Subject: Hand hydraulic shop press for our garage range

Hello,

We supply independent garages and farm workshops. They keep asking for a floor-standing hand hydraulic shop press to fit and remove bearings, bushes and shafts and to straighten bar. It will stand in damp, unheated rooms, often with no socket or air line nearby. We would take 1,500 a year.

At the work we need at least 175 kN, with no more than 300 N on the handle. Closing a 100 mm gap should take 40 strokes at most. The ram must go back up by itself, and an overload must not be possible by pumping on. Work is up to 480 mm wide and 650 mm tall. One person must be able to change from short jobs to tall ones without lifting more than 10 kg. Please include drifts for bores of 12 to 22 mm, kept on the press.

It has to stay under 2,000 mm high and, with its handles in use, within 950 mm wide by 1,100 mm deep. Our vans and drivers can manage 150 kg. Customers will bolt it down with M12 floor anchors. The force must be readable on a 100 mm gauge with a back-entry EN 837-1 G1/4 stem, because our branches stock those.

Reckon with 20 pressings a day for ten years, so 50,000 in all.

To sell it at our price we need a factory cost below 600 euros. We know your works: welded plate equipment, with a small machine shop. Your tumbling drum takes nothing longer than 300 mm, so longer edges are dressed by hand, and your gear cutter feeds only straight across the blank. Please bear both in mind.

Kind regards,
Purchasing, workshop equipment

## Design

**What the force asks of one arm**

The customer needs 175 kN. I rate the press at 20 t, 196 kN, which leaves 12 % in hand. Everything between ram and bed must carry that in a closed loop, so the floor sees only weight and the push on the handle. A strong user will lean harder than 300 N, so I size the lever for 400 N.

I start with the pump, because 300 N and 40 strokes pull against each other. With a 60 mm bore, 196 kN needs 694 bar. A single 25 mm plunger would move the ram fast, but it takes 34 kN at that pressure, and through a 21.5:1 lever that is about 1,590 N at the hand. A single 10 mm plunger is light enough, but moves the ram 0.54 mm a stroke: 184 strokes for 100 mm. So the plunger is stepped, 25 and 10 mm, with a stroke of 19.6 mm. Both stages deliver until 50 bar, moving the ram 3.4 mm a stroke. Then a pilot piston lifts a poppet and the large stage spills to the tank. At full load the small stage takes 5.45 kN, and with 27 mm between the lever's pins and 580 mm to the grip that is 254 N. An 80 mm bore would ease the pressure to 390 bar, but with this pump the 100 mm gap would take 53 strokes.

The ram has 145 mm of hydraulic travel. A Tr32 x 3 spindle in its nose gives another 75 mm by hand, so air gaps need not be pumped. An extension spring inside the ram lifts it when the release is opened. A double-acting cylinder would do the same with a second pipe, seal and valve, and the cost aim rules that out.

**A frame the van can carry**

A pair of 140 mm rolled channels as uprights weighs 52 kg at 16 kg/m. Four flats of 80 x 6.35 mm weigh 26 kg, and that difference would put the press over 150 kg. So I use flats in pairs, 130 mm apart, with 540 mm between left and right. At a 30 mm pin hole each leg keeps 50 x 6.35 mm, and 49 kN gives 154 MPa. The pin bears on the leg at 261 MPa. Both suit S355.

Two head plates, 9.53 mm thick, lap outside the legs. Above the notch for the cylinder they are 203 mm deep. Taking the force as a point load at midspan, 98 kN x 310 mm over both plates gives 232 MPa. The bed is two more 9.53 mm plates, 217 mm deep, at 203 MPa on the same reckoning. It rests on two 29.6 mm pins, each sheared in two planes at 71 MPa.

The cylinder's support plate, 25.4 mm thick, sits in the notch. The barrel thrusts on a turned flange sunk in that plate and hangs on a circlip. Welding it in would distort the honed bore. The barrel is 42CrMo4; at the circlip groove, the thinnest place that sees pressure, the hoop stress is 291 MPa.

**Moving a bed nobody can lift**

The bed's plates alone weigh 21 kg, so it needs a lift. A winch at each end would have to be cranked in turn and would cost twice as much. I use one winch at the left and a second, levelling rope. This runs from the bed's left end down under two sheaves in the base, up the right leg, over a top sheave and down to the bed's right end, so both ends rise alike.

The winch is a 24:1 worm drive with a lead angle of 4.8 degrees, which holds the bed when the crank is let go. Lifting 750 N takes 28 N m at the drum, 16 N at the 75 mm crank without friction, and an estimated 73 N with it. A throated bronze wheel meets the worm along lines, not points. The gear cutter can't make a throat with its straight feed, so the teeth are milled gap by gap on an indexer.

The lower five of six pin holes at 165 mm pitch give the pressing heights; in the top one the bed stands 3 mm above the raised saddle's face. The 220 mm of total ram travel is longer than one step, so no height is left out. Notches in the bed's ends also rest on the pins for half steps.

**How the pieces are made**

At 1,500 a year, press tools for heavy plate won't pay, so frame, bed and feet are mostly laser-cut from a few gauges and welded in jigs. Small plates are tumbled. Legs, head plates, bed plates, base channel and foot plates are too long for the drum and are brushed by hand. Powder coat and plating keep the damp off most of the steel. Bed pins, axles, clevis, cylinder cap, valve block and smaller parts such as plunger and pivot pins are only blackened, which won't stop rust, so a better finish has to be chosen for them.

The valve block is C45, milled and cross-drilled from six sides, with the check, relief and unloading valves inside it. That leaves three pipes on the press. Barrel, cap, collar, ram, spindle and plunger are turned 42CrMo4; the ram is hard chromed. The covers are moulded ABS, and one mould serves both ends of the head. The two guards are 6 mm polycarbonate sheet, 440 x 500 mm, with their edges scraped by hand. They hang by keyholes on pegs welded to the head plates, lift off to let the work in, and can swing out 30 degrees over round work 480 mm wide.

Eight drifts from 10 to 25 mm share one stem size and click into the nose. They stand in a rack between the right legs. Gauge, tube fittings, seals, balls, bushes, ropes with their studs and fasteners are bought.

**Building it up**

Each pair of legs is welded with its spacers, then stood in the base channel. The rear head plate, partitions, shelves, front head plate, seat plate and the guards' pegs follow. The bed is welded apart. After coating, the feet are bolted on, and the bed goes in on end, is swung level and pinned. The cylinder is built on its support plate, raised into the head and held by four M8 bolts. Tank, suction pipe and pressure pipe come next, and the barrel is turned until its port meets the pipe, then locked. The valve block slides in from the right, before plunger, lever, release and gauge. Winch, ropes and sheaves come last, then oil, bleeding, relief setting, covers and guards.

**Against the customer's list**

- Force: met on centred work, 196 kN; missed off centre, where the extended spindle can yield. The relief valve opens at 700 bar, 198 kN on the bore, so pumping on can't overload the press; its setting is to be tested on each press.
- Handle: met by calculation, 254 N at its worst, with the lever raised. Seal drag is to be tested.
- Approach: met with the 60 mm bore, 30 strokes for 100 mm; to be worked out again if the thicker spindle widens it.
- Return: the spring pulls 235 N with the ram up, against an estimated 120 to 210 N of weight and drag. To be tested with the thicker spindle, which weighs more, and with oil as cold as an unheated room makes it.
- Work width: met, 540 mm between the legs and about 530 mm past the winch cover.
- Work height: met, 742 mm on the V-blocks and 822 mm on the bare bed.
- Changing height: met; pins, blocks and guards are the only things lifted, and the heaviest is about 4 kg.
- Drifts: met for size, 10 to 25 mm. Only the 25 mm one takes 20 t. The 12 mm one takes 4 t and the long 10 mm one 1 t. The relief valve doesn't protect these thinner ones, so pumping on can overload them, which the customer rules out. That stays open: the press needs a lower relief setting for them, or the customer must say whether load limits read off the gauge will do. Until then the user must watch the gauge. Clear guards hang before and behind the work to catch one that gives way. A blow can swing them out until they bind on their pegs, so their hold and their strength have to be tested. They end 1,120 mm above the floor, but the long drift can be run down to 1,033 mm, so the bed must be pinned as high as the work allows. With the half steps, the bare part of any drift then stays above about 1,170 mm.
- Size: met, 1,792 mm high, 834 mm wide over crank and hook, 990 mm deep with the lever at full reach, or about 1,080 mm when the rear guard leans on the widest round work.
- Mass: to be weighed. I aimed at 122 kg; the pieces add up to an estimated 137 kg, which leaves 13 kg for the thicker spindle.
- Anchors: met, 13 mm holes on 620 x 450 mm.
- Gauge: met, 100 mm, G1/4 back entry, reading to 25 t.
- Life: to be tested. I estimate 100,000 full strokes for the return spring, the piece most likely to tire.
- Cost: not costed, so the 600 euros aren't shown to be kept; the pieces and hours must be priced before release. Laser-cut plate, one winch, the spring return and the shared cover mould serve it.

Some weak spots are left. The extended spindle's 28 mm neck carries 318 MPa, and a load 7 mm off centre adds 637 MPa; together that is past yield at its surface, so work must be centred. Neck and thread must both be thicker, so that such a load stays below yield. A 34 mm neck would bring the sum down to 571 MPa, but in this ram its nut would bear on a rim only 1.5 mm wide, at 1,030 MPa. So a wider nut and ram have to be worked out, with the guide and seals round them. If that takes a wider bore, it will cost strokes and need a lower relief setting and a dial to match. Unanchored, the press tips at an estimated 340 N on the raised lever, so it must be bolted down before use. The ropes only lift: both pins must be pushed fully home before anyone pumps. A warning printed in white on the front head plate must say so, and tell the user to hang both guards first and to pin the bed as high as the work allows. It isn't in the model yet and has to be added before release.

I have yet to put the thicker spindle into the model that follows, and I won't release the press without it.

design.py (build123d, millimetres) builds the pieces and their assembly, and ends with product, the parts list, where each made piece names the folder of its shop programs. Its other words: bodies: what moves as one, the first standing still; joins: how the copies of a body hold; joints: a tree, each at 0 in the pose drawn; flexible: thin and springy; stops: copies that meet at the end of a range; loops: pins that close a linkage; couples: gears, screws, belts and cables; followers: pushed along until they touch; springs: their two ends; cables: drawn only; order: each copy with the way it comes from, and how far; show: about six seconds of the product at work; carries: the load of its use; yearly: how many are made in a year; spec: the ratings, loads, sizes and flows of such a product; drives: what moves each axis; tools: tool points with their payload; fills: oil, gas, sand, potting or vacuum in a vessel, not drawn. Part 1 of 5:

FILE: design.py
"""Hand hydraulic shop press, 20 t: plate frame, spring-return cylinder, two-stage hand pump, winch-lifted bed."""
import math
from collections import namedtuple

from build123d import *


UP = (Align.CENTER, Align.CENTER, Align.MIN)
DOWN = (Align.CENTER, Align.CENTER, Align.MAX)
PX, NX, PY, NY, PZ, NZ = (1, 0, 0), (-1, 0, 0), (0, 1, 0), (0, -1, 0), (0, 0, 1), (0, 0, -1)
SIDES = (-1, 1)
DRAFT = math.tan(math.radians(1))
SHUT_OFF = math.tan(math.radians(3))  # where a mould's cavity shuts on its core

# The gap of a modelled thread: its width is taken at pitch_d, its middle crosses +x at height z, and it begins start degrees from there
Gap = namedtuple("Gap", "crest pitch_d root lead width flank z start")
# A square groove for a seal or a clip, or a thread's relief: the diameter of its floor, its width, and the radius of its corners
Groove = namedtuple("Groove", "root width corner", defaults=[0])
CLEARANCE = {4: 4.5, 5: 5.5, 6: 6.6, 8: 9, 10: 11}  # ISO 273 holes for metric screws
Washer = namedtuple("Washer", "inside outside t")
WASHERS = {8: Washer(8.4, 16, 1.6), 10: Washer(10.5, 20, 2)}  # ISO 7089

# ---------------------------------------------------------------- ratings
RATED_TONNES = 20
RATED_FORCE = 9800 * RATED_TONNES
RATED_BAR, RELIEF_BAR = 694, 700  # the rest goes into the return spring and the seals' drag
CHANGEOVER_BAR = 50  # the large stage is unloaded here
HAND_FORCE, CRANK_FORCE, KNOB_TORQUE = 400, 150, 5  # N, N and N m at most; rated force takes 250 N at the grip
OIL_LITRES = 0.9
WORK_KG = 100  # on the pinned bed


def inch(size):
    """A size of inch stock, in mm."""
    return round(25.4 * size, 3)


# ---------------------------------------------------------------- stock and edges
THIN, MEDIUM, THICK, HEAVY = 4.76, 6.35, 7.94, 9.53  # plate gauges
PLATE_PLAY = 0.5  # where one plate passes another
MOULD_R = 0.75  # inside corners of mouldings
SHOULDER_R = 1  # inside corners of hardened and ground pieces
EDGE_BREAK = 0.4  # turned edges that a hand meets

# ---------------------------------------------------------------- legs and head
OPENING = 540
LEG_W = 80
LEG_GAP = 130
LEG_Z0, LEG_Z1 = 112, 1730
LEG_X = OPENING / 2 + LEG_W / 2
HALF_W = OPENING / 2 + LEG_W
LEG_IN = LEG_GAP / 2
LEG_OUT = LEG_IN + MEDIUM
HOLE_D, HOLE_Z0, HOLE_PITCH, HOLE_COUNT = 30, 423, 165, 6
SPACER_H, SPACER_Z0 = inch(15 / 8), 503
SPACER_ZS = [SPACER_Z0 + 2 * HOLE_PITCH * i for i in range(3)]

HEAD_Z0, HEAD_Z1, HEAD_T, HEAD_CORNER_R = 1560, 1792, HEAVY, 8
HEAD_OUT = LEG_OUT + HEAD_T
HEAD_EDGE = [(OPENING / 2, HEAD_Z0), (277, 1578), (HALF_W, 1588), (HALF_W, 1737), (306, 1747), (272, HEAD_Z1)]
NOTCH_W, NOTCH_Z = 143, 1589
TAB_X, TAB_Z, TAB_H, TAB_PLAY = 312, 1691, 15, 0.2
HEAD_SPACER_H = 36
PARTITION_X, PARTITION_H, PIPE_HOLE = 46, 126, 14
SEAT_Z = NOTCH_Z - THIN
PUMP_SHELF_XS, PUMP_SHELF_T = (204, 298), HEAVY  # carries the lever's moment
TANK_SHELF_W, ELBOW_WINDOW_X, ELBOW_WINDOW = 110, 10, (56, 28, 4)
RACK_Z, TOOL_SHELF_Z = 1432, 1423
TOOL_HOLE_Y = 30
HOOK_T, HOOK_HALF, HOOK_REACH, HOOK_H = 3.04, LEG_IN - 1, 75, 49
HOOK_MOUTH, HOOK_FLOOR, HOOK_TIP_H = (43, 62), 10, 46
HOOK_HEEL_R, HOOK_FLOOR_R, HOOK_TIP_R = 14, 9, 4
HOOK_X, HOOK_Z = LEG_X + MEDIUM / 2, 1140
HOOK_SCREW_PITCH = 22
HOOK_SCREW_ZS = [SPACER_ZS[2] + s * HOOK_SCREW_PITCH / 2 for s in SIDES]
PEG_X, PEG_Z, PEG_D, PEG_STANDOFF = 180, 1595, 16, 13  # the bed's blocks pass behind the guards
PEG_NECK_D, PEG_NECK_L, PEG_HEAD_D, PEG_HEAD = 11, 16, 18, 4  # the neck lets a guard swing out 30 degrees
WORK_GUARD, WORK_GUARD_T, WORK_GUARD_TOP, WORK_GUARD_R = (440, 500), 6, 25, 15  # clears the lever

# ---------------------------------------------------------------- head covers
COVER_SCREWS = [(118, 1784), (341, 1626)]
COVER_SCREW_HOLE = 5.6
COVER_WALL, COVER_PLAY = 3, 0.25
COVER_HALF = LEG_OUT - COVER_PLAY
COVER_X0, COVER_Z0, COVER_EDGE_R, COVER_VALLEY_R = 110, 1617, 4, 5
COVER_LUG, COVER_LUG_R, COVER_PILOT, COVER_SLOT = 10, 4.4, 3.7, 2.4
COVER_RIB_Y, COVER_RIB_T, COVER_RIB_TIP, COVER_RIB_H = 28, 1.8, 1.4, 6
COVER_SLIDE_L, COVER_NOSE = 18, 1.5
COVER_OUTSIDE = [(COVER_X0, HEAD_Z1), (275, HEAD_Z1), (308, 1749.5), (HALF_W + COVER_WALL, 1739.5), (HALF_W + COVER_WALL, COVER_Z0)]
COVER_INSIDE = [(COVER_X0, HEAD_Z1 - COVER_WALL), (273.5, HEAD_Z1 - COVER_WALL), (306.5, 1747), HEAD_EDGE[3], (HALF_W, COVER_Z0)]
COVER_LUGS = [((x - HALF_W, s * (y - COVER_PLAY), z - HEAD_Z1), way, s) for (x, z), y, way in zip(COVER_SCREWS, (LEG_OUT, LEG_IN), (PZ, PX)) for s in SIDES]
CHEVRON_Z, CHEVRON_PITCH, CHEVRON_COUNT, CHEVRON_PROUD = 1711, 22, 3, 0.7
CHEVRON_EDGE = [(0, -12), (23, -26), (23, -21), (0, 0)]  # from its point

# ---------------------------------------------------------------- base, feet and tray
BASE_T, BASE_Z = 3.42, 182
BASE_TAB_H, BASE_TAB_NECK, BASE_TAB_TAPER, BASE_TAB_GAP = 34, 12, 9, 40
ROPE_SLOT_X, ROPE_SLOT_W = 228, 9  # the rope's swaged studs pass through
END_BOLT_Y, BASE_BOLT_Z, FOOT_BOLT_Z = 49, 163, 131
END_PLATE_Z0, END_PLATE_H, END_PLATE_T = 115, inch(2.25), inch(0.5)
END_GROOVE_W, END_GROOVE = 16, 4.5  # clears the sheave and keeps the rope on it
FOOT_HALF, FOOT_H = 252.5, 122
PAD_Z, PAD_Y, PAD_L, ANCHOR_Y, ANCHOR_D = 20, 193, 54, 225, 13
FOOT_ARCH = [(166, 59), (PAD_Y - 1, 0), (FOOT_HALF, 0), (234, 88), (188, FOOT_H), (88, FOOT_H)]
FOOT_CREST, FOOT_RELIEF_D = (76, 147), 6
TRAY_L, TRAY_W, TRAY_DEEP, TRAY_WALL, TRAY_RIM = 192, 111, 40, 2.5, 2.5
TRAY_FLOOR, TRAY_CORNER_R, TRAY_FLOOR_R, TRAY_BRIM = (156, 90), 5, 3, 8
TRAY_EAR, TRAY_EAR_ROOT, TRAY_EAR_TIP = 29, 88, 60
TRAY_RIB_XS, TRAY_RIB_W, TRAY_RIB_L, TRAY_RIB_H = (10, 16, 22), 2.4, 52, 0.8

# ---------------------------------------------------------------- bed, pins and blocks
BED_DEPTH, BED_T = 165, HEAVY
BED_IN = BED_DEPTH / 2 - BED_T  # 1.6 clear of each leg
BED_Z0, BED_Z1, BED_FOOT_X, BED_NOTCH_SLOPE = 799, 1016, 268, 32
BED_SHOULDER = [(HALF_W, 989), (278, 999), (274, BED_Z1)]
BED_CORNER_R, BED_EDGE_R = 8, 2
BED_STEP = HOLE_Z0 + 3 * HOLE_PITCH  # the hole in use
PIN_D, PIN_L, PIN_HEAD_D, PIN_HEAD_H, PIN_Y = HOLE_D - 0.4, 242, 36, 10, -130
PIN_GRIP_D, PIN_GRIP_L, PIN_COLLAR_H = 33, 35, 4
PIN_TIP_D, PIN_TIP_L = 25, 6
PIN_Z = BED_STEP - (HOLE_D - PIN_D) / 2
PIN_HOME, PIN_PULL = PIN_Y + PIN_GRIP_L + BED_DEPTH / 2, 200
BED_HOLE_D = 32
KEYHOLE_X, KEYHOLE_Z, KEYHOLE_D, KEYHOLE_SLOT_W, KEYHOLE_SLOT_L = 210, 926, 20, 12, 18
TIE_X0, TIE_X1, TIE_Z, GUIDE_TOP = 236, 291, 862, 945
TIE_END_PLAY, TIE_SIDE_PLAY, ROPE_WINDOW = 2, 3, (54, 56, 6)
WEB_X, WEB_Z0, WEB_H = 150, 870, 100
GUIDE_END_PLAY, BED_SWING_Z = 10, TIE_Z + 15  # the welded bed swings in between the legs about this height
BLOCK_W, BLOCK_L, BLOCK_H, BLOCK_GULLET = inch(3.25), 170, inch(1.25), 32
BLOCK_XS = [-41, 45]
VEE_T, VEE_ROOT_R, VEE_EDGE = 15.88, 2, [(67, 0), (67, 21), (30, 48), (13, 48)]
LIP_W, LIP_H, LIP_T, LIP_DROP, LIP_CORNER_R, LIP_EDGE_R = 72, 42, 6, 4, 2.5, 1.2
LIP_BORDER, LIP_DISH, LIP_PANEL, LIP_PANEL_SUNK = 3, 1, (34, 18), 0.5
LIP_WALL, LIP_RIM = 3, 2.5
LIP_STEM_D, LIP_STEM_BORE, LIP_STEM_L, LIP_STEM_Z, LIP_STEM_TAPER = 14, 9.5, 30, 17.5, 1 / 50
LIP_SCREW_Y, LIP_SCREW_L, LIP_SCREW_MOUTH, LIP_SCREW_SUNK = 62, 16, CLEARANCE[8], 18
LIP_SCREW_TIP = (LIP_STEM_D - 0.1 - LIP_STEM_TAPER * (BLOCK_L / 2 - LIP_SCREW_Y)) / 2

# ---------------------------------------------------------------- bed lift
ROPE_D = 3
SHEAVE_R, SHEAVE_D, AXLE_D = 30, 64, 20
SHEAVE_HUB, SHEAVE_RIM, SHEAVE_WALL, SHEAVE_RIBS, SHEAVE_GROOVE = 16, 9, 3, 6, ROPE_D + 0.4
GUARD_R, GUARD_HALF, GUARD_DROP, GUARD_HOLE = SHEAVE_D / 2 + 3, SHEAVE_HUB / 2 + 3, 35, AXLE_D - 0.1
WING_Z, WING_W, WING_T, WING_RISE = AXLE_D / 2 + 1, 56, 1.4, 1.3
BASE_AXLE_Z, TOP_AXLE_Z = 146, 1320
SHEAVES = {"left sheave": (-249, BASE_AXLE_Z), "right sheave": (308, BASE_AXLE_Z), "top sheave": (LEG_X, TOP_AXLE_Z)}
BASE_SHEAVES = [SHEAVES["left sheave"], SHEAVES["right sheave"]]
CLIP_T = 1.5  # DIN 6799 size 15
CLIP_GROOVE = Groove(15, CLIP_T + 0.05)
CLIP_YS = [s * ((SHEAVE_HUB + CLIP_T) / 2 + 0.2) for s in SIDES]  # beside the base's sheaves
GUARD_CLIP = GUARD_HALF + CLIP_T / 2 + 0.35
AXLE_HOLE, AXLE_KNURL = AXLE_D + 0.2, 10
AXLE_KNURL_D = AXLE_HOLE + 0.08
WINCH_Z0, WINCH_H, WINCH_FACE = 1285, 96, -274.5
HOUSING_X, HOUSING_Y, HOUSING_R = inch(3.25), inch(4), 9.5  # box tube
HOUSING_H = WINCH_H - 1  # ends under the root of the cover's tab
HOUSING_MID = WINCH_FACE - THIN - HOUSING_X / 2
HOUSING_BACK = HOUSING_MID - HOUSING_X / 2
WINCH_SCREWS = [(s * 32, z) for s in SIDES for z in (1297, 1345)]
HOOD_TAB_Y = -15
HOOD_SCREWS = [(HOOD_TAB_Y + s * 15, 1371) for s in SIDES]
HOOD_WALL, HOOD_PROUD, HOOD_HALF, HOOD_CORNER_R, HOOD_EDGE_R, BULGE_R, BULGE_HALF = 2, 7.5, 53, 5, 3.2, 50.5, 22.5
HOOD_TAB, HOOD_TAB_W, HOOD_TAB_LEAN, LID_HALF, LID_CORNER = 18, 44, 0.2, 48, 8
BUSH_WALL, END_FLOAT = 1, 0.1
SHIM_T, SHIM_RIM = 1, 3  # DIN 988 rings at both ends of each shaft, chosen from 0.1 to 2 thick to suit the tube
DRUM_X, DRUM_Z, DRUM_D, DRUM_FLANGE, DRUM_FLANGE_T = -312, 1328, 72, 87, 3
DRUM_Y0, DRUM_Y1, DRUM_NOTCH_Z, DRUM_NOTCH_R = -18, 13, 1364, 4
DRUM_MID, DRUM_NOTCH_W = (DRUM_Y0 + DRUM_Y1) / 2, DRUM_Y1 - DRUM_Y0 + 4
HOOD_FACE, HOOD_BACK = WINCH_FACE - DRUM_X, HOUSING_BACK - DRUM_X  # from the drum's axis
HOOD_DROP, HOOD_TOP = DRUM_Z - WINCH_Z0 - 1, WINCH_Z0 + WINCH_H - DRUM_Z
HOOD_EDGE = Plane((HOOD_FACE, 0, HOOD_TOP), z_dir=(1, 0, SHUT_OFF))  # its open back, which the mould's parting follows
ROPE_HOLE_Y, ROPE_LAY, DRUM_TURNS = DRUM_Y1 - 5, 3.2, 5.25  # the rope winds on toward its stud, at a fleet angle under 1 degree
ROPE_HOLE_D, ROPE_HOLE_L, ROPE_SCREW_R = ROPE_D + 0.5, 20, DRUM_D / 2 - 11
ROPE_SCREW_L, ROPE_SCREW_SUNK = 8, 15
DRUM_SHAFT_D, DRUM_SHAFT_L, WORM_SHAFT_D, JOURNAL_PLAY = 15, HOUSING_Y + 6, 12, 0.04
HUB_D, HUB_END = 30, round(HOUSING_Y / 2 - THIN - BUSH_WALL - SHIM_T - END_FLOAT, 1)
DRUM_PIN_YS, DRUM_PIN_D, DRUM_PIN_L, WORM_PIN_D, WORM_PIN_L = [-32, 18], 6, 28, 4, 18
MODULE, WHEEL_TEETH, WHEEL_FACE, WORM_D, BACKLASH = 2, 24, 16, 24, 0.2
LEAD_ANGLE = math.asin(MODULE / WORM_D)
WORM_LEAD = math.pi * MODULE / math.cos(LEAD_ANGLE)
WHEEL_D = WHEEL_TEETH * WORM_LEAD / math.pi
WORM_Y, WORM_Z = 31, DRUM_Z + (WORM_D + WHEEL_D) / 2
WORM_L, WORM_PIN, WORM_HUB, PRESSURE_ANGLE = 32, -32, 18.5, 20
WORM_ENDS = [round(HOUSING_MID - DRUM_X + s * (HOUSING_X / 2 - THIN - BUSH_WALL - SHIM_T - 1.5 * END_FLOAT), 1) for s in SIDES]
WORM_TIP, WORM_ROOT = WORM_D + 2 * MODULE, WORM_D - 2.5 * MODULE
WORM_GAP = Gap(WORM_TIP, WORM_D, WORM_ROOT, WORM_LEAD, WORM_LEAD / 2, PRESSURE_ANGLE, -3 * WORM_LEAD, 0)
THROAT_R, HOB_R, WHEEL_RIM = WORM_D / 2 - MODULE, WORM_D / 2 + 1.25 * MODULE, WHEEL_D + 3 * MODULE
CRANK_X, CRANK_R, CRANK_W, CRANK_FLATS, CRANK_DROOP = -370, 75, 26, 9, 15  # 73 N lift 750 N; a longer crank could overload the wheel's teeth
CRANK_SEAT, CRANK_STUD, CRANK_RELIEF = THICK - 0.4, 21, Groove(6.4, 2)
LIFT_STUD, LEVEL_STUD = (274, -14), (LEG_X - SHEAVE_R, 0)
STUD_THREAD, STUD_SLEEVE, STUD_MOUTH = 30, 34, 4

# ---------------------------------------------------------------- cylinder
BORE, STROKE = 60, 145
BARREL_D, BARREL_Z0, BARREL_L, BARREL_FLARE, BARREL_FLARE_D = 78, 1453, 292, 6, 88
BARREL_TOP_D = 80  # above its flange
BARREL_FLANGE_D, BARREL_FLANGE, BARREL_ROOT_R = 94, 10, 2.5  # sunk in the support plate; its root bears 420 MPa at rated force
SUPPORT_W, SUPPORT_T = NOTCH_W - 0.6, inch(1)
SUPPORT_BORE, SUPPORT_SEAT_D, SUPPORT_HOLE = BARREL_TOP_D + 0.1, BARREL_FLANGE_D + 0.5, CLEARANCE[8]
SUPPORT_MOUTH = SUPPORT_BORE + 2 * BARREL_ROOT_R  # a chamfer clears the flange's root
SUPPORT_Z = SEAT_Z - SUPPORT_T
SUPPORT_BOLTS = [(s * 61, t * 60) for s in SIDES for t in SIDES]
# The barrel thrusts on its flange and hangs on a circlip; it is turned until the cap's port meets the pipe, and locked by a set screw
CIRCLIP_T, CIRCLIP_GROOVE, CIRCLIP_ROOM = 2.5, Groove(76.5, 2.65), 96  # DIN 471 80 x 2.5
CIRCLIP_BACK, CIRCLIP_LUG, CIRCLIP_LUG_W, CIRCLIP_GAP, CIRCLIP_HOLE = 7.4, 8.6, 6, 9.3, 3
BARREL_SCREW_Z, BARREL_SCREW_L, BARREL_SCREW_SUNK = 18, 16, 22
COLLAR_D, COLLAR_FLOOR, COLLAR_THREAD_L, COLLAR_EDGE = 90, 17, 18, 1.5
COLLAR_THREAD, COLLAR_PITCH, CAP_PITCH, THREAD_RELIEF = 75, 1.5, 2, 3.15
BARREL_RELIEF = Groove(COLLAR_THREAD - 2.3, THREAD_RELIEF + 0.5, 0.5)  # its wall bears 160 MPa with the ram on its stop
WIPER_GROOVE, WIPER_TOP = Groove(56, 4.15), 6 - COLLAR_FLOOR  # wiper 48 x 56 x 4
CAP_Z = BARREL_Z0 + BARREL_L
CAP_D, CAP_FLATS, CAP_H, CAP_SPIGOT, CAP_THREAD, CAP_THREAD_L = 76, 68, 46, 45, 64, 22
CAP_POCKET, CAP_PORT, CAP_SEAL = 27.5, 15, -39
CAP_GROOVE, CAP_BACK_UP = Groove(55.2, 5.5), 1.5  # O-ring 55 x 3 and its back-up ring
ANCHOR_HOLE, CAP_SINK_D, CAP_SINK, COPPER_RING_T = 8.2, 22, 9, 1
RAM_D, RAM_Z0 = 48, 1407
RAM_L = CAP_Z - CAP_SPIGOT - RAM_Z0
RAM_WEB = (129, 139)  # between the spindle's pocket and the oil
CUP_SEAT, CUP_GROOVE = RAM_L - 13, Groove(50, 7.5)  # U-cup 50 x 60 x 7
WEAR_SEAT, WEAR_GROOVE = RAM_L - 30, Groove(55, 9.7)  # guide band 9.5 x 2.5
WEAR_W, WEAR_PLAY, WEAR_GAP = 9.5, 0.08, 3  # the band is cut short, so that it can grow round the piston
PISTON_D, PISTON_LIP, RUN_OUT = BORE - 0.2, BORE - 3, 0.3
GUIDE_D, GUIDE_L, STOP_EDGE = 61, 30, 0.2
CHROME_T, GUIDE_PLAY = 0.02, 0.1  # the ram swells by 0.05 at rated pressure
GUIDE_BORE = RAM_D + 2 * CHROME_T + GUIDE_PLAY
GREASE_GROOVE, GREASE_ZS = Groove(RAM_D + 1.2, 2), (10, 20)
RAM_STOP = BARREL_Z0 + GUIDE_L + STROKE - RAM_Z0
VENT_D, VENT_Z, SPANNER_HOLE_D, SPANNER_HOLE_L = 2, GUIDE_L + 3, 6, 5
SPRING_ROOM, RETURN_SPRING_D, RETURN_WIRE, RETURN_TURNS, RETURN_END_GAP = 36, 35, 4, 41, 1
RETURN_Z0, RETURN_Z1 = RAM_Z0 + RAM_WEB[1] + RETURN_END_GAP, CAP_Z + CAP_POCKET - RETURN_END_GAP
RETURN_PITCH = (RETURN_Z1 - RETURN_Z0 - RETURN_WIRE) / RETURN_TURNS
RETURN_TENSION = 95  # N, wound in; at 2.45 N/mm it pulls 235 N fitted and 590 N at full stroke
RETURN_MEAN = RETURN_SPRING_D - RETURN_WIRE
ANCHOR_L, ANCHOR_TURNS = 24, 3  # so many coils are locked on each anchor
ANCHOR_CHAMFER = 3  # to below the thread's root
ANCHOR_GAP = Gap(RETURN_MEAN - 1, RETURN_MEAN - RETURN_WIRE / 2, RETURN_MEAN - RETURN_WIRE - 1.5, RETURN_PITCH, RETURN_WIRE * math.cos(math.radians(30)) + 0.1, 30,
                 RETURN_END_GAP + RETURN_WIRE / 2 - 2 * RETURN_PITCH, 90)

# ---------------------------------------------------------------- spindle and nose tools
SPINDLE_D, SPINDLE_PITCH, SPINDLE_TRAVEL, ROOT_PLAY = 32, 3, 75, 0.5  # ISO 2904 Tr32 x 3
SPINDLE_GAP = Gap(SPINDLE_D, SPINDLE_D - SPINDLE_PITCH / 2, SPINDLE_D - SPINDLE_PITCH - ROOT_PLAY, SPINDLE_PITCH, SPINDLE_PITCH / 2 + 0.15, 15, 2 * SPINDLE_PITCH, 0)
NUT_GAP = Gap(SPINDLE_D - SPINDLE_PITCH, SPINDLE_GAP.pitch_d, SPINDLE_D + ROOT_PLAY, SPINDLE_PITCH, SPINDLE_PITCH / 2, 15, -SPINDLE_PITCH / 2, 0)
NUT_Z = 1404
NUT_L, NUT_THREAD, NUT_RELIEF = 36, 44, Groove(41.7, 8, 0.5)
NUT_SEAT_L = NUT_Z + NUT_L - RAM_Z0  # the nut's end bottoms on the ram's shoulder, at 370 MPa under rated force
NUT_LOCK_Z, NUT_LOCK_D, NUT_LOCK_L, RAM_SPANNER_D = 5, 4, 3, 5  # a set screw reaches through the ram into the nut's relief
NUT_FLANGE_D, NUT_FLANGE, NUT_NOTCH_W, NUT_NOTCH = RAM_D - 2, 2.5, 6, 2  # the flange only takes the spanner, and stands clear of the ram
NOSE_D, NOSE_H, BAND_D, BAND = 50, 51, 52, (-21, -10)
SPINDLE_ROOM, SPINDLE_RELIEF, SPINDLE_NECK_R, THREAD_CHAMFER, STOP_THREAD_L = SPINDLE_D + 1, 9, 2, 2, 20
STOP_WASHER = Washer(inch(13 / 32), inch(1.25), inch(1 / 8))
NUT_MOUTH = NUT_GAP.crest + 2 * THREAD_CHAMFER  # both ends are countersunk past the thread's root
SPINDLE_L = NUT_L + SPINDLE_TRAVEL - (NUT_MOUTH - STOP_WASHER.outside) / 2  # the stop washer lands in the upper countersink
SOCKET_D, SOCKET_L, STEM_END_R = 17, 32, 3
STEM_D = SOCKET_D - 0.2  # room for quenching and plating
STEM_GROOVE, STEM_GROOVE_DEPTH, STEM_GROOVE_R = 21.5, 0.6, 4  # a tool pulls out with about 27 N
STEM_GROOVE_D = STEM_D - 2 * STEM_GROOVE_DEPTH
DETENT, DETENT_LIFT = STEM_GROOVE + 0.5, 1.5  # the ball bears on the groove's upper flank and draws the tool up
SADDLE_D, SADDLE_H, SADDLE_EDGE_R = 51, 10, 2
NOSE_Z = NUT_Z - NOSE_H
SHORT_PIN, LONG_PIN, PRESSING_ROOT_R = 57, 100, 0.8
PRESSING_COLLAR_D, PRESSING_COLLAR = 30, 5
RACK_PLAY = 1.5
# The rack's rows: x, the first pin's y, pitch, and the pins' diameters
RACK_ROWS = [(336, -28, 28, (10, 14, 12)), (287, -31, 31, (16, 18, 20)), (314, -47, 31, (22, 25))]
PRESSING_PINS = {d: (x, y + i * pitch) for x, y, pitch, row in RACK_ROWS for i, d in enumerate(row)}
PRESSING_COLLARS = {d: PRESSING_COLLAR if d + RACK_PLAY > STEM_D else 0 for d in PRESSING_PINS}
PRESSING_LENGTHS = {d: LONG_PIN if d == 10 else SHORT_PIN for d in PRESSING_PINS}

# ---------------------------------------------------------------- lever and pump
PUMP_X, LINK_Y, PIVOT_Z = 244, -51, 1486
LEVER_ARM, LEVER_SWING = 27, 45
LINK_L, LINK_W, PIVOT_D, PIVOT_HEAD_D, PIVOT_HEAD_H = 65, 20, 10, 14, 2
PIVOT_GROOVE, PIVOT_CLIP_T, PIVOT_PLAY, PIVOT_END = Groove(7, 1), 0.9, 0.2, 2  # DIN 6799 size 7
EYE_D, EYE_BUSH_L = PIVOT_D + 2 * BUSH_WALL, 8  # link and plunger turn on lined bushes, at 70 MPa under rated force
PLUNGER_SHOULDER, TONGUE_D, TONGUE_T, TONGUE_R = 20, 18, EYE_BUSH_L, inch(0.03)  # the tongue floats in the fork
FORK_W, FORK_H, FORK_SLOT, KINK = inch(3 / 4), inch(11 / 8), 8.6, 48
FORK_SLOT_END, FORK_SLOT_R = -15, 4
LEVER_RISE, SOCKET_W, SOCKET_TUBE_L, SOCKET_WALL, SOCKET_R = 23.5, inch(13 / 16), 122, 3, 5
LEVER_W, LEVER_H, LEVER_WALL, LEVER_R = inch(9 / 16), inch(9 / 8), 2, 4.5
LEVER_START, LEVER_END, LEVER_SCREW = 12, 637, 85
LEVER_PILOT, LEVER_SCREW_HOLE = 4.1, 5.5  # for a tapping screw 4.8
GRIP_START, GRIP_END_R = 521, 3
GRIP_W, GRIP_R, GRIP_UNDER = 19, 9, 17
GRIP_ROWS = [(0, 33), (20, 35), (40, 37), (60, 36), (80, 34), (100, 34), (120, 39)]  # its heights: straight below, swelling under the palm, turned up at the end
GRIP_PANEL_X, GRIP_PANEL = 8.7, [(-7, 10), (7, 22), (7, 90), (-7, 90)]
PUMP_Y = LINK_Y + LEVER_ARM
PUMP_Z = HEAD_Z0 + PUMP_SHELF_T
CLEVIS_PIN = PIVOT_Z + LINK_L - PUMP_Z
CLEVIS_L, CLEVIS_H, CLEVIS_FLANGE = 46, inch(9 / 8), 8
CLEVIS_SCREW_XS, CLEVIS_SINK_D, CLEVIS_GRIP = [s * 15.5 for s in SIDES], 11, 4.5  # two M6 screws line it up with the plunger
LINK_SWAY = math.asin(LEVER_ARM * (1 - math.cos(math.radians(LEVER_SWING))) / LINK_L)
PLUNGER_STROKE = LEVER_ARM * math.sin(math.radians(LEVER_SWING)) + LINK_L * (1 - math.cos(LINK_SWAY))
RELEASE_X, RELEASE_Z, RELEASE_HOLE, RELEASE_LIFT = 294, 1592, 20, 2
KNOB_Y, KNOB_L, KNOB_W, KNOB_END_W, KNOB_H, KNOB_CORNER_R = -90, 62, 19, 12, 16, 4
KNOB_WALL, KNOB_FACE, KNOB_HUB_W, KNOB_HUB_L, KNOB_PIN, KNOB_PIN_D, KNOB_PIN_L = 2.4, 3.6, 10, 7, 4, 3, 12

# The valve block is measured from where the plunger's axis meets its underside
LEFT, RIGHT, FRONT, REAR, VALVE_H = -26, 88, -38, 49, 87
VALVE_STEP = (60, 8)
GAUGE_NICHE, GAUGE_NICHE_R = (-10, -20, 79), 8  # the inner corner of the niche that clears the gauge's case
VALVE_SCREWS = [(-10, 38), (36, 38), (36, -27)]
LOW_D, LOW_DEPTH, HIGH_D, HIGH_DEPTH = 25, 40, 10, 72
LOW_SEAL, HIGH_SEAL, PLUNGER_TIP = 10.4, 45.9, 51  # groove middles and tip, with the lever raised
STOP_X, STOP_D, STOP_H, STOP_BORE, STOP_FLAT, STOP_FLAT_L = 22, 28, 10, 10.5, 7, 32  # the stop reaches into a flat on the plunger
PUMP_WINDOW_HALF, PUMP_WINDOW_R = OPENING / 2 - PLATE_PLAY - PUMP_X, 4  # in the shelf, round clevis, plunger and stop; it is open to the front
PUMP_WINDOW = [(PUMP_WINDOW_HALF, -15), (37, -15), (37, 15), (-15, 15), (-15, -15), (-PUMP_WINDOW_HALF, -15)]
GALLERY_D, TANK_SIDE, PRESSURE_SIDE = 5, -24, 24
LOW_PASSAGE, HIGH_PASSAGE = 4, 3  # narrow and short, so that each stage can pump the air out of itself
LOW_LEVEL, HIGH_LEVEL = 37.5, 70
GAUGE_PORT, WELL_X, RISER, UNLOADER_DRAIN = 8, 21, RELEASE_X - PUMP_X, 64
STAGES = ("low", "high")
WELLS = [(WELL_X, LOW_LEVEL), (WELL_X, HIGH_LEVEL)]  # each holds an inlet and an outlet ball
INLET_BALL, INLET_SEAT_D, INLET_SEAT = inch(1 / 4), 4.5, -6
OUTLET_BALL, OUTLET_SEAT_D, OUTLET_SEAT = inch(3 / 8), 8, 8
RELEASE_BALL, RELEASE_SEAT_D, RELEASE_SEAT = 5, 3.5, -18
# Relief and unloader lie along x, on the pump's side of the outlet balls, and are reached from the right with the head cover off
RELIEF_LINE, UNLOADER_LINE = (0, HIGH_LEVEL), (PRESSURE_SIDE, LOW_LEVEL)
SIDE_THREAD, SIDE_MOUTH, POPPET_BORE = 16, 16, 13
RELIEF_SEAT_D, RELIEF_SEAT = 2, 32
UNLOADER_SEAT_D, UNLOADER_SEAT, UNLOADER_FEED, UNLOADER_FLOOR = 5, 52, 44, 41
INSERT_THREAD, INSERT_KEY, INSERT_THROAT, INSERT_FOOT_D = 12, 4, 1.5, 10.5  # the unloader's seat is screwed in over the pilot piston
INSERT_WAIST, INSERT_PORT_D = Groove(8, 3.5), 3
INSERT_L, INSERT_PORT = UNLOADER_SEAT - UNLOADER_FLOOR, UNLOADER_FEED - UNLOADER_FLOOR
OUTLET_CONE, RELEASE_CONE, SEAT_LAND = 60, 82, 0.6  # the balls that hold the load bear on cones, clear of the drilled edge
GALLERY_BALL, GALLERY_SEAT, GALLERY_PLUG_L = inch(1 / 4), 14, 8
PILOT_D, PILOT_L, PILOT_LIFT = 6, 11, 1.5
PILOT_AT = UNLOADER_FLOOR - PILOT_LIFT
POPPET_BASE, POPPET_TIP, POPPET_HEAD, POPPET_HEAD_D, POPPET_FLATS = 6, 1.2, 7, POPPET_BORE - 0.15, 11
POPPET_TAIL_D, POPPET_TAIL_L, POPPET_ROOT_R = 6.8, 8, 0.6
BALL_LIFT, RELIEF_LIFT, UNLOADER_LIFT = 1.5, 0.5, 1
GLAND_IN, GLAND_L, PLUG_THREAD, PLUG_RING_T, UNLOADER_PLUG_L = 9, 36, 14, 1.5, 10
PLUG_FLATS, PLUG_HEAD, PLUG_THREAD_L, PLUG_RELIEF, PLUG_L = inch(3 / 4), 6, 9, Groove(11.7, 2.15), 20.5
PLUG_BORE, PLUG_MOUTH, PLUG_LEAD_IN = 11, 13.5, 1.2
PLUG_SEAL, PLUG_GROOVE, PLUG_BACK_UP = 17.2, Groove(8.1, 3.6), 1.2  # O-ring 8 x 1.8 and its back-up ring
G14, G38, G_PITCH, PORT_DEPTH = 13.16, 16.66, 1.337, 12.5  # ISO 228 G1/4 and G3/8


def seated(ball, ring):
    """From a ball's centre to the plane of a ring that it rests on."""
    return math.sqrt(ball**2 - ring**2) / 2


def cone_run(wide, narrow, angle=60):
    """Length of a cone between two diameters."""
    return (wide - narrow) / 2 / math.tan(math.radians(angle / 2))


def coned(ball, passage, angle):
    """From a ball's centre to the mouth of the coned seat that it rests in."""
    return ball / 2 / math.sin(math.radians(angle / 2)) - cone_run(passage + SEAT_LAND, 0, angle)


INLET_AT = INLET_SEAT + seated(INLET_BALL, INLET_SEAT_D)
OUTLET_AT = OUTLET_SEAT + coned(OUTLET_BALL, OUTLET_SEAT_D, OUTLET_CONE)
RELEASE_AT = RELEASE_SEAT - coned(RELEASE_BALL, RELEASE_SEAT_D, RELEASE_CONE)
RELIEF_AT = RELIEF_SEAT + cone_run(POPPET_BASE, RELIEF_SEAT_D) + POPPET_HEAD
UNLOADER_AT = UNLOADER_SEAT + cone_run(POPPET_BASE, UNLOADER_SEAT_D) + POPPET_HEAD
# Valve springs: outside, wire, their ends along the bore, active coils and force as fitted
Spring = namedtuple("Spring", "outside wire start end coils newtons")
INLET_SPRING = Spring(5, 0.3, INLET_AT + seated(INLET_BALL, 4.4), OUTLET_AT - seated(OUTLET_BALL, 4.4), 8, 0.2)
OUTLET_SPRING = Spring(8, 0.9, OUTLET_AT + seated(OUTLET_BALL, 6.2), REAR - PLUG_L, 6, 16)  # the large stage opens at 3 bar, which carries the lever's weight
HIGH_STAGE_SPRING = OUTLET_SPRING._replace(outside=7.2, wire=0.5, newtons=1.5)  # opens at 0.28 bar, so the small stage primes itself
RELIEF_SPRING = Spring(12, 2, RELIEF_AT, RELIEF_AT + 20, 6, RELIEF_BAR / 10 * math.pi * RELIEF_SEAT_D**2 / 4)
UNLOADER_SPRING = Spring(12, 1.8, UNLOADER_AT, RIGHT - UNLOADER_PLUG_L, 5, CHANGEOVER_BAR / 10 * math.pi * PILOT_D**2 / 4)

# The block's holes: each step is a diameter, its depth from the mouth, and how it is cut; a number is a thread's pitch
Hole = namedtuple("Hole", "name mouths way steps")
RELEASE_LEVEL = RELEASE_Z - PUMP_Z
VALVE_MOUTH = [(PLUG_THREAD, 11.2, 1.5), (12.5, PLUG_MOUTH, "flat")]
POPPET_MOUTH = [(SIDE_THREAD, 13.5, 1.5), (14.5, SIDE_MOUTH, "flat")]
GALLERY_MOUTH = [(8, 9.5, 1), (7, 11.5, "drilled")]  # for a DIN 906 M8 x 1, up to the changeover pressure
BALL_MOUTH = [(8, 11.5, 1.25), (6.8, GALLERY_SEAT, "flat")]  # at full pressure a set screw beds a ball into the gallery's edge
PORT = [(G14, PORT_DEPTH, G_PITCH), (11.8, 15, "drilled")]
LEAD_INS, LEAD_IN = [(LOW_D, 0), (HIGH_D, LOW_DEPTH)], 1.5  # for the plunger's O-rings
SEAL_MOUTHS = [  # the other bores that an O-ring is pushed into: the middle of the mouth, the way in, and the bore
    *[((x, REAR - PLUG_MOUTH, z), NY, PLUG_BORE) for x, z in WELLS], ((RIGHT - SIDE_MOUTH, *RELIEF_LINE), NX, POPPET_BORE), ((UNLOADER_FLOOR, *UNLOADER_LINE), NX, PILOT_D)]
# Valve seats: the middles of their mouths, the way into them, the passage's diameter and the cone's angle; each ball is coined into its seat
Seat = namedtuple("Seat", "mouths way d angle", defaults=[180])
CONED_SEATS = [
    Seat([(x, OUTLET_SEAT, z) for x, z in WELLS], NY, OUTLET_SEAT_D, OUTLET_CONE),
    Seat([(RISER, RELEASE_SEAT, RELEASE_LEVEL)], PY, RELEASE_SEAT_D, RELEASE_CONE),
]
LAPPED_SEATS = [  # flat, with a keen edge
    Seat([(x, INLET_SEAT, z) for x, z in WELLS], NY, INLET_SEAT_D),
    Seat([(RELIEF_SEAT, *RELIEF_LINE)], NX, RELIEF_SEAT_D),
]
GALLERIES = [
    Hole("large chamber to its well", [(LEFT, 0, LOW_LEVEL)], PX, [*GALLERY_MOUTH, (LOW_PASSAGE, UNLOADER_FEED + 1 - LEFT, "drilled")]),
    Hole("small stage's intake", [(WELL_X, TANK_SIDE, VALVE_H)], NZ, [*GALLERY_MOUTH, (GALLERY_D, VALVE_H - LOW_LEVEL, "drilled")]),
    Hole("tank riser", [(RISER, TANK_SIDE, VALVE_H)], NZ, [*GALLERY_MOUTH, (GALLERY_D + 0.5, VALVE_H - RELEASE_LEVEL, "drilled")]),
    Hole("relief's drain", [(RISER, FRONT, HIGH_LEVEL)], PY, [*GALLERY_MOUTH, (GALLERY_D, -FRONT, "drilled")]),
    Hole("unloader's drain", [(UNLOADER_DRAIN, FRONT, LOW_LEVEL)], PY, [*GALLERY_MOUTH, (GALLERY_D, PRESSURE_SIDE - FRONT - 5, "drilled")]),
]
PRESSURE_GALLERIES = [
    Hole("small chamber to its well", [(LEFT, *RELIEF_LINE)], PX, [*BALL_MOUTH, (HIGH_PASSAGE, WELL_X - LEFT, "drilled")]),
    Hole("large stage to the unloader", [(UNLOADER_FEED, REAR, LOW_LEVEL)], NY, [*BALL_MOUTH, (INSERT_PORT_D, REAR, "drilled")]),
    Hole("pressure riser", [(WELL_X, PRESSURE_SIDE, 0)], PZ, [*BALL_MOUTH, (GALLERY_D + 0.5, HIGH_LEVEL, "drilled")]),
]
VALVE_HOLES = [
    Hole("plunger bore", [(0, 0, 0)], PZ, [(LOW_D, LOW_DEPTH, "reamed"), (HIGH_D, HIGH_DEPTH, "reamed")]),
    Hole("clevis", [(x, -LEVER_ARM, 0) for x in CLEVIS_SCREW_XS], PZ, [(6, 13.5, 1), (5, 16, "drilled")]),
    Hole("plunger stop", [(STOP_X, 0, 0)], PZ, [(10, 17.5, 1.5), (8.5, 20.5, "drilled")]),
    Hole("fixing screws", [(x, y, 0) for x, y in VALVE_SCREWS], PZ, [(8, 14, 1.25), (6.8, 16.5, "drilled")]),
    Hole("check valve wells", [(x, REAR, z) for x, z in WELLS], NY,
         [*VALVE_MOUTH, (PLUG_BORE, REAR - OUTLET_SEAT, "reamed"), (OUTLET_SEAT_D, REAR - INLET_SEAT, "flat"), (INLET_SEAT_D, REAR - TANK_SIDE, "drilled")]),
    Hole("release", [(RISER, FRONT, RELEASE_LEVEL)], PY, [(PLUG_THREAD, GLAND_IN + 2.5, 1.5), (12.5, RELEASE_SEAT - FRONT, "flat"), (RELEASE_SEAT_D, PRESSURE_SIDE - FRONT, "drilled")]),
    Hole("relief", [(RIGHT, *RELIEF_LINE)], NX, [*POPPET_MOUTH, (POPPET_BORE, RIGHT - RELIEF_SEAT, "reamed"), (RELIEF_SEAT_D, RIGHT - WELL_X, "drilled")]),
    Hole("unloader", [(RIGHT, *UNLOADER_LINE)], NX,
         [*POPPET_MOUTH, (POPPET_BORE, RIGHT - UNLOADER_SEAT, "reamed"), (INSERT_THREAD, RIGHT - UNLOADER_FLOOR - 2, 1), (11, RIGHT - UNLOADER_FLOOR, "flat"),
          (PILOT_D, RIGHT - PILOT_AT + PILOT_L, "reamed"), (HIGH_PASSAGE, RIGHT - WELL_X, "drilled")]),
    *GALLERIES, *PRESSURE_GALLERIES,
    Hole("suction port", [(LEFT, TANK_SIDE, LOW_LEVEL)], PX, [*PORT, (8, UNLOADER_DRAIN - LEFT, "drilled")]),
    Hole("pressure port", [(LEFT, PRESSURE_SIDE, RELEASE_LEVEL)], PX, [*PORT, (GALLERY_D, RISER - LEFT, "drilled")]),
    Hole("gauge port", [(GAUGE_PORT, PRESSURE_SIDE, VALVE_H)], NZ, [*PORT, (LOW_PASSAGE, VALVE_H - RELEASE_LEVEL, "drilled")]),
]
PLUNGER_BASE = PUMP_Z - PIVOT_Z  # from its pin to the block
PLUNGER_LOW, PLUNGER_HIGH, PLUNGER_STEP = LOW_D - 0.04, HIGH_D - 0.03, PLUNGER_BASE + LOW_DEPTH - PLUNGER_STROKE
LOW_GROOVE = Groove(21, 3.2, 0.5)  # O-ring 21 x 2.5
HIGH_GROOVE, HIGH_BACK_UP = Groove(7.1, 3.6), 1.2  # O-ring 7 x 1.8 and its back-up ring
PILOT_LAND, PILOT_SEAL, PILOT_GROOVE, PILOT_BACK_UP = PILOT_D - 0.04, 6, Groove(3.6, 3), 1  # O-ring 3.5 x 1.5 and its back-up ring
PILOT_NOSE_D, PILOT_NOSE_L = 2.4, 8.7  # at rest it stands 0.5 short of the poppet
POPPET_CONE = [(POPPET_BASE, POPPET_HEAD), (POPPET_TIP, POPPET_HEAD + cone_run(POPPET_BASE, POPPET_TIP))]
RELIEF_SCREW_L, RELIEF_SPIGOT, RELIEF_SCREW_KEY, RELIEF_SOCKET = 35, 14.5, 6, 6
RELIEF_SEAL, RELIEF_GROOVE = 3.3, Groove(10.1, 2.4)  # O-ring 10 x 1.8
GLAND_D, GLAND_NECK_D, GLAND_NECK_L, GLAND_FLATS = 18, 14, 7, 12
GLAND_BORE, GLAND_BORE_L, GLAND_RELIEF, GLAND_SHOULDER = 9.5, 16, Groove(12, 2.65), GLAND_IN + PLUG_RING_T
GLAND_MOUTH, GLAND_LEAD_IN = 10.5, 1.5  # for the stem's O-ring
STEM_COLLAR, STEM_SEAL, STEM_THREAD = RELEASE_AT - FRONT - GLAND_IN - RELEASE_LIFT, 14, (23, 43)
STEM_TIP_D, STEM_LIP, STEM_COLLAR_D, STEM_COLLAR_T = 7.5, 0.8, 11.8, 2
STEM_SEAL_GROOVE, STEM_RELIEF = Groove(7.1, 2), Groove(6.6, 3)  # O-ring 7 x 1.5
STEM_KNOB, STEM_END_D, STEM_END_L = PUMP_Y + RELEASE_AT - KNOB_Y, 6, 16

# ---------------------------------------------------------------- tank, pipes and gauge
PIPE_D, PIPE_WALL, SUCTION_WALL, PIPE_BEND = inch(5 / 16), 2, 1, 16
FITTING_FLOOR, ELBOW_LEG, ELBOW_FLOOR, GAUGE_LEG = 10, 22, 16, 33.5
SWAN_DROP, SWAN_ANGLE = 16.5, 30  # the suction pipe falls to the pump in a swan neck, which takes up errors of length
SUCTION_Y, SUCTION_Z = PUMP_Y + TANK_SIDE, PUMP_Z + LOW_LEVEL + SWAN_DROP
PIPE_DROP_X, GAUGE_LOOP_Z = 125, 1760  # each pipe ends in two nut heights of straight, or more
TANK_X, TANK_Z, TANK_D, TANK_WALL, TANK_L = -130, SUCTION_Z + ELBOW_LEG, 127, 2, 112
TANK_MOUTH_D, TANK_LEAD_IN = TANK_D - 2.4, 2.4  # for the O-rings
DRAIN_Y, DRAIN_PLUG_L, DRAIN_WINDOW = 30, 12, 24
TANK_FOOT, TANK_LID, TANK_SPIGOT = 8, 5, 12
TANK_TOP = TANK_Z + TANK_FOOT + TANK_L + TANK_LID
TANK_GROOVE = Groove(118.2, 4.15)  # O-ring 118 x 3
TANK_SCREWS = [(s * 40, 25) for s in SIDES]
FILLER_X, DIPSTICK_L, TANK_SCREW_IN = 38, 45, 13
TIE_ROD_L, TIE_ROD_HOLE, TIE_ROD_IN, TIE_ROD_OUT = 128, 8.2, 13.5, 10
GAUGE_X, GAUGE_Z, GAUGE_D, GAUGE_HOLE, BEZEL_D = 204, 1698, 101, 108, 120
GAUGE_TONNES, GAUGE_SWEEP = 25, 270
DIAL_ARCS, DIAL_SCREW, DIAL_SCREW_D, POINTER_HUB_D = (16, 28), (4.5, -15), 3.5, 7
BEZEL_PROUD, BEZEL_R = 4.5, 4
BEZEL_SQUEEZE, BEZEL_BARB, BEZEL_SKIRT = 1.1, 0.8, 3
GAUGE_DEPTH, GAUGE_NECK = 32, 12
GAUGE_FRONT = GAUGE_NECK + GAUGE_DEPTH

GAUGE_STEM, GAUGE_SPIGOT_D, GAUGE_SPIGOT, GAUGE_WASHER = 11, 5, 2, Washer(5.2, 9.5, 1.5)  # EN 837-1 G1/4 B
GAUGE_SOCKET = 10.5  # the stem crushes its washer on the socket's floor while its square stands clear
GAUGE_SEAL_Y = GAUGE_SOCKET - GAUGE_LEG
# The pipes' corners in x and z
PIPE_END_X = PUMP_X + LEFT - FITTING_FLOOR
SUCTION_RUN = [(TANK_X + ELBOW_FLOOR, SUCTION_Z), (PIPE_DROP_X, SUCTION_Z), (PIPE_DROP_X + SWAN_DROP / math.tan(math.radians(SWAN_ANGLE)), PUMP_Z + LOW_LEVEL), (PIPE_END_X, PUMP_Z + LOW_LEVEL)]
PRESSURE_RUN = [(CAP_FLATS / 2 + FITTING_FLOOR, CAP_Z + CAP_PORT), (PIPE_DROP_X, CAP_Z + CAP_PORT), (PIPE_DROP_X, RELEASE_Z), (PIPE_END_X, RELEASE_Z)]
GAUGE_RUN = [(PUMP_X + GAUGE_PORT, PUMP_Z + VALVE_H + FITTING_FLOOR), (PUMP_X + GAUGE_PORT, GAUGE_LOOP_Z), (GAUGE_X, GAUGE_LOOP_Z), (GAUGE_X, GAUGE_Z + ELBOW_FLOOR)]


# ================================================================ sketches and features that pieces share
def front_view(x, z):
    """A sketch plane that reads in the press's x and z, for a piece whose origin lies at x, z."""
    return Plane((-x, 0, -z), PX, NY)


def side_view(z):
    """A sketch plane that reads in the press's y and z, for a piece whose origin lies at height z."""
    return Plane((0, 0, -z), PY, PX)


def plan_view(x):
    """A sketch plane that reads in the press's x and y, for a piece whose origin lies at x."""
    return Plane((-x, 0, 0), PX, PZ)


def both_sides(edge):
    """The corners of a symmetric outline from those of its right side, bottom to top."""
    return [*edge, *((-u, v) for u, v in reversed(edge) if u)]


def outline(corners, mode=Mode.ADD):
    """A polygon in the open sketch, whichever way round its corners are listed."""
    area = sum(a[0] * b[1] - b[0] * a[1] for a, b in zip(corners, [*corners[1:], corners[0]]))
    Polygon(*(corners if area > 0 else corners[::-1]), align=None, mode=mode)


def patch(u0, u1, v0, v1, mode=Mode.ADD):
    """A rectangle in the open sketch, by its edges."""
    outline([(u0, v0), (u1, v0), (u1, v1), (u0, v1)], mode)


def holes(d, places):
    """Round holes in the open sketch."""
    with Locations(*places):
        Circle(d / 2, mode=Mode.SUBTRACT)


def corners_at(sketch, places):
    return [v for v in sketch.vertices() if any(math.dist((v.X, v.Y), p) < 0.01 for p in places)]


def turned(steps):
    """The half section of a piece turned about z, from (diameter, z) corners; a third number is that corner's radius."""
    with BuildSketch(Plane.XZ, mode=Mode.PRIVATE) as section:
        outline([(d / 2, z) for d, z, *r in steps])
        for d, z, r in (corner for corner in steps if len(corner) == 3):
            fillet(corners_at(section, [(d / 2, z)]), r)
    return section.sketch


def cut_groove(groove, d, z, align=Align.MIN):
    """A square groove in that diameter of the open part; z is its lower flank, or what align says."""
    with BuildSketch(Plane.XZ, mode=Mode.PRIVATE) as section:
        with Locations((groove.root / 2, z)):
            Rectangle(abs(d - groove.root) / 2, groove.width, align=(Align.MIN if d > groove.root else Align.MAX, align))
        if groove.corner:
            fillet(section.vertices().group_by(Axis.X)[0 if d > groove.root else -1], groove.corner)
    revolve(section.sketch, Axis.Z, mode=Mode.SUBTRACT)


def cut_cove(root, r, z):
    """A round groove outside the open part."""
    with Locations((0, 0, z)):
        Torus(root / 2 + r, r, mode=Mode.SUBTRACT)


def inside_edges(part):
    """The edges at which a part has a sharp inside corner."""
    normals = {}
    for face in part.faces():
        for edge in face.edges():
            normals.setdefault(edge, []).append(face.normal_at(edge @ 0.5))
    return ShapeList(edge for edge, n in normals.items() if n[0].get_angle(n[-1]) > 30 and part.is_inside(edge @ 0.5 + (n[0] - n[-1]) / 50))


def drill(at, along, d, depth, point=True):
    """A drilled hole in the open part; without its point it is flat-bottomed."""
    with Locations(Plane(at, z_dir=along)):
        Cylinder(d / 2, depth, align=UP, mode=Mode.SUBTRACT)
        if point:
            with Locations((0, 0, depth)):
                Cone(d / 2, 0, 0.3 * d, align=UP, mode=Mode.SUBTRACT)


def countersink(at, along, wide, narrow, depth):
    """A cone at a hole's mouth in the open part."""
    with Locations(Plane(at, z_dir=along)):
        Cone(wide / 2, narrow / 2, depth, align=UP, mode=Mode.SUBTRACT)


def tap(at, along, d, pitch, depth):
    """A blind tapped hole in the open part."""
    drill(at, along, round(d - pitch, 1), depth + 2 * pitch)
    drill(at, along, d, depth, point=False)


def hexagon(flats, z):
    with BuildSketch(Plane.XY.offset(z), mode=Mode.PRIVATE) as section:
        RegularPolygon(flats / 2, 6, major_radius=False)
    return section.sketch


def cut_helix(gap, turns):
    """Takes so many turns of a right-hand thread's gap about z out of the open part."""
    clear = gap.crest + math.copysign(0.6, gap.crest - gap.root)
    section = turned([(d, s * gap_width(gap, d) / 2) for d, s in ((gap.root, -1), (clear, -1), (clear, 1), (gap.root, 1))])
    turn = sweep(section, Edge.make_helix(gap.lead, gap.lead, gap.pitch_d / 2), is_frenet=True, mode=Mode.PRIVATE)
    for i in range(turns):
        with Locations(Location((0, 0, gap.z + (i + gap.start / 360) * gap.lead), (0, 0, gap.start))):
            add(turn, mode=Mode.SUBTRACT)


def gap_width(gap, d):
    """Width of a thread's gap at a diameter."""
    return gap.width + (abs(d - gap.root) - abs(gap.pitch_d - gap.root)) * math.tan(math.radians(gap.flank))


def hood(r, half, drop, wall):
    """A round-topped block about y that widens downward by the mould's draft, or, less a wall, the room in it."""
    r, half = r - wall, half - wall
    with BuildPart(mode=Mode.PRIVATE) as block:
        with BuildSketch(Plane.XZ):
            with BuildLine():
                crown = CenterArc((0, 0), r, 1, 178)
                flare = (crown @ 0).X + DRAFT * (drop + (crown @ 0).Y)
                Polyline(crown @ 1, (-flare, -drop), (flare, -drop), crown @ 0)
            make_face()
        extrude(amount=2 * half, both=True)
        with BuildSketch(Plane.YZ):
            outline(both_sides([(half + DRAFT * drop, -drop), (half - DRAFT * 2 * r, 2 * r)]))
        extrude(amount=2 * r, both=True, mode=Mode.INTERSECT)
        fillet([e for e in block.edges() if abs(e.center().Y) > half / 2 and e.center().Z > 1 - drop], HOOD_EDGE_R - wall)
    return block.part


# ================================================================ frame
def leg(side):
    with BuildPart() as bar:
        with BuildSketch(front_view(side * LEG_X, LEG_Z0)):
            patch(side * OPENING / 2, side * HALF_W, LEG_Z0, LEG_Z1)
            holes(HOLE_D, [(side * LEG_X, HOLE_Z0 + i * HOLE_PITCH) for i in range(HOLE_COUNT)])
            holes(COVER_SCREW_HOLE, [(side * COVER_SCREWS[1][0], COVER_SCREWS[1][1])])
            with Locations((side * TAB_X, TAB_Z)):
                Rectangle(THICK + TAB_PLAY, TAB_H + TAB_PLAY, mode=Mode.SUBTRACT)
            if side > 0:
                holes(AXLE_HOLE, [SHEAVES["right sheave"], SHEAVES["top sheave"]])
                holes(RELEASE_HOLE, [(RELEASE_X, RELEASE_Z)])
        extrude(amount=MEDIUM / 2, both=True)
    return bar.part


def make_left_leg():
    return leg(-1)


def make_right_leg():
    return leg(1)
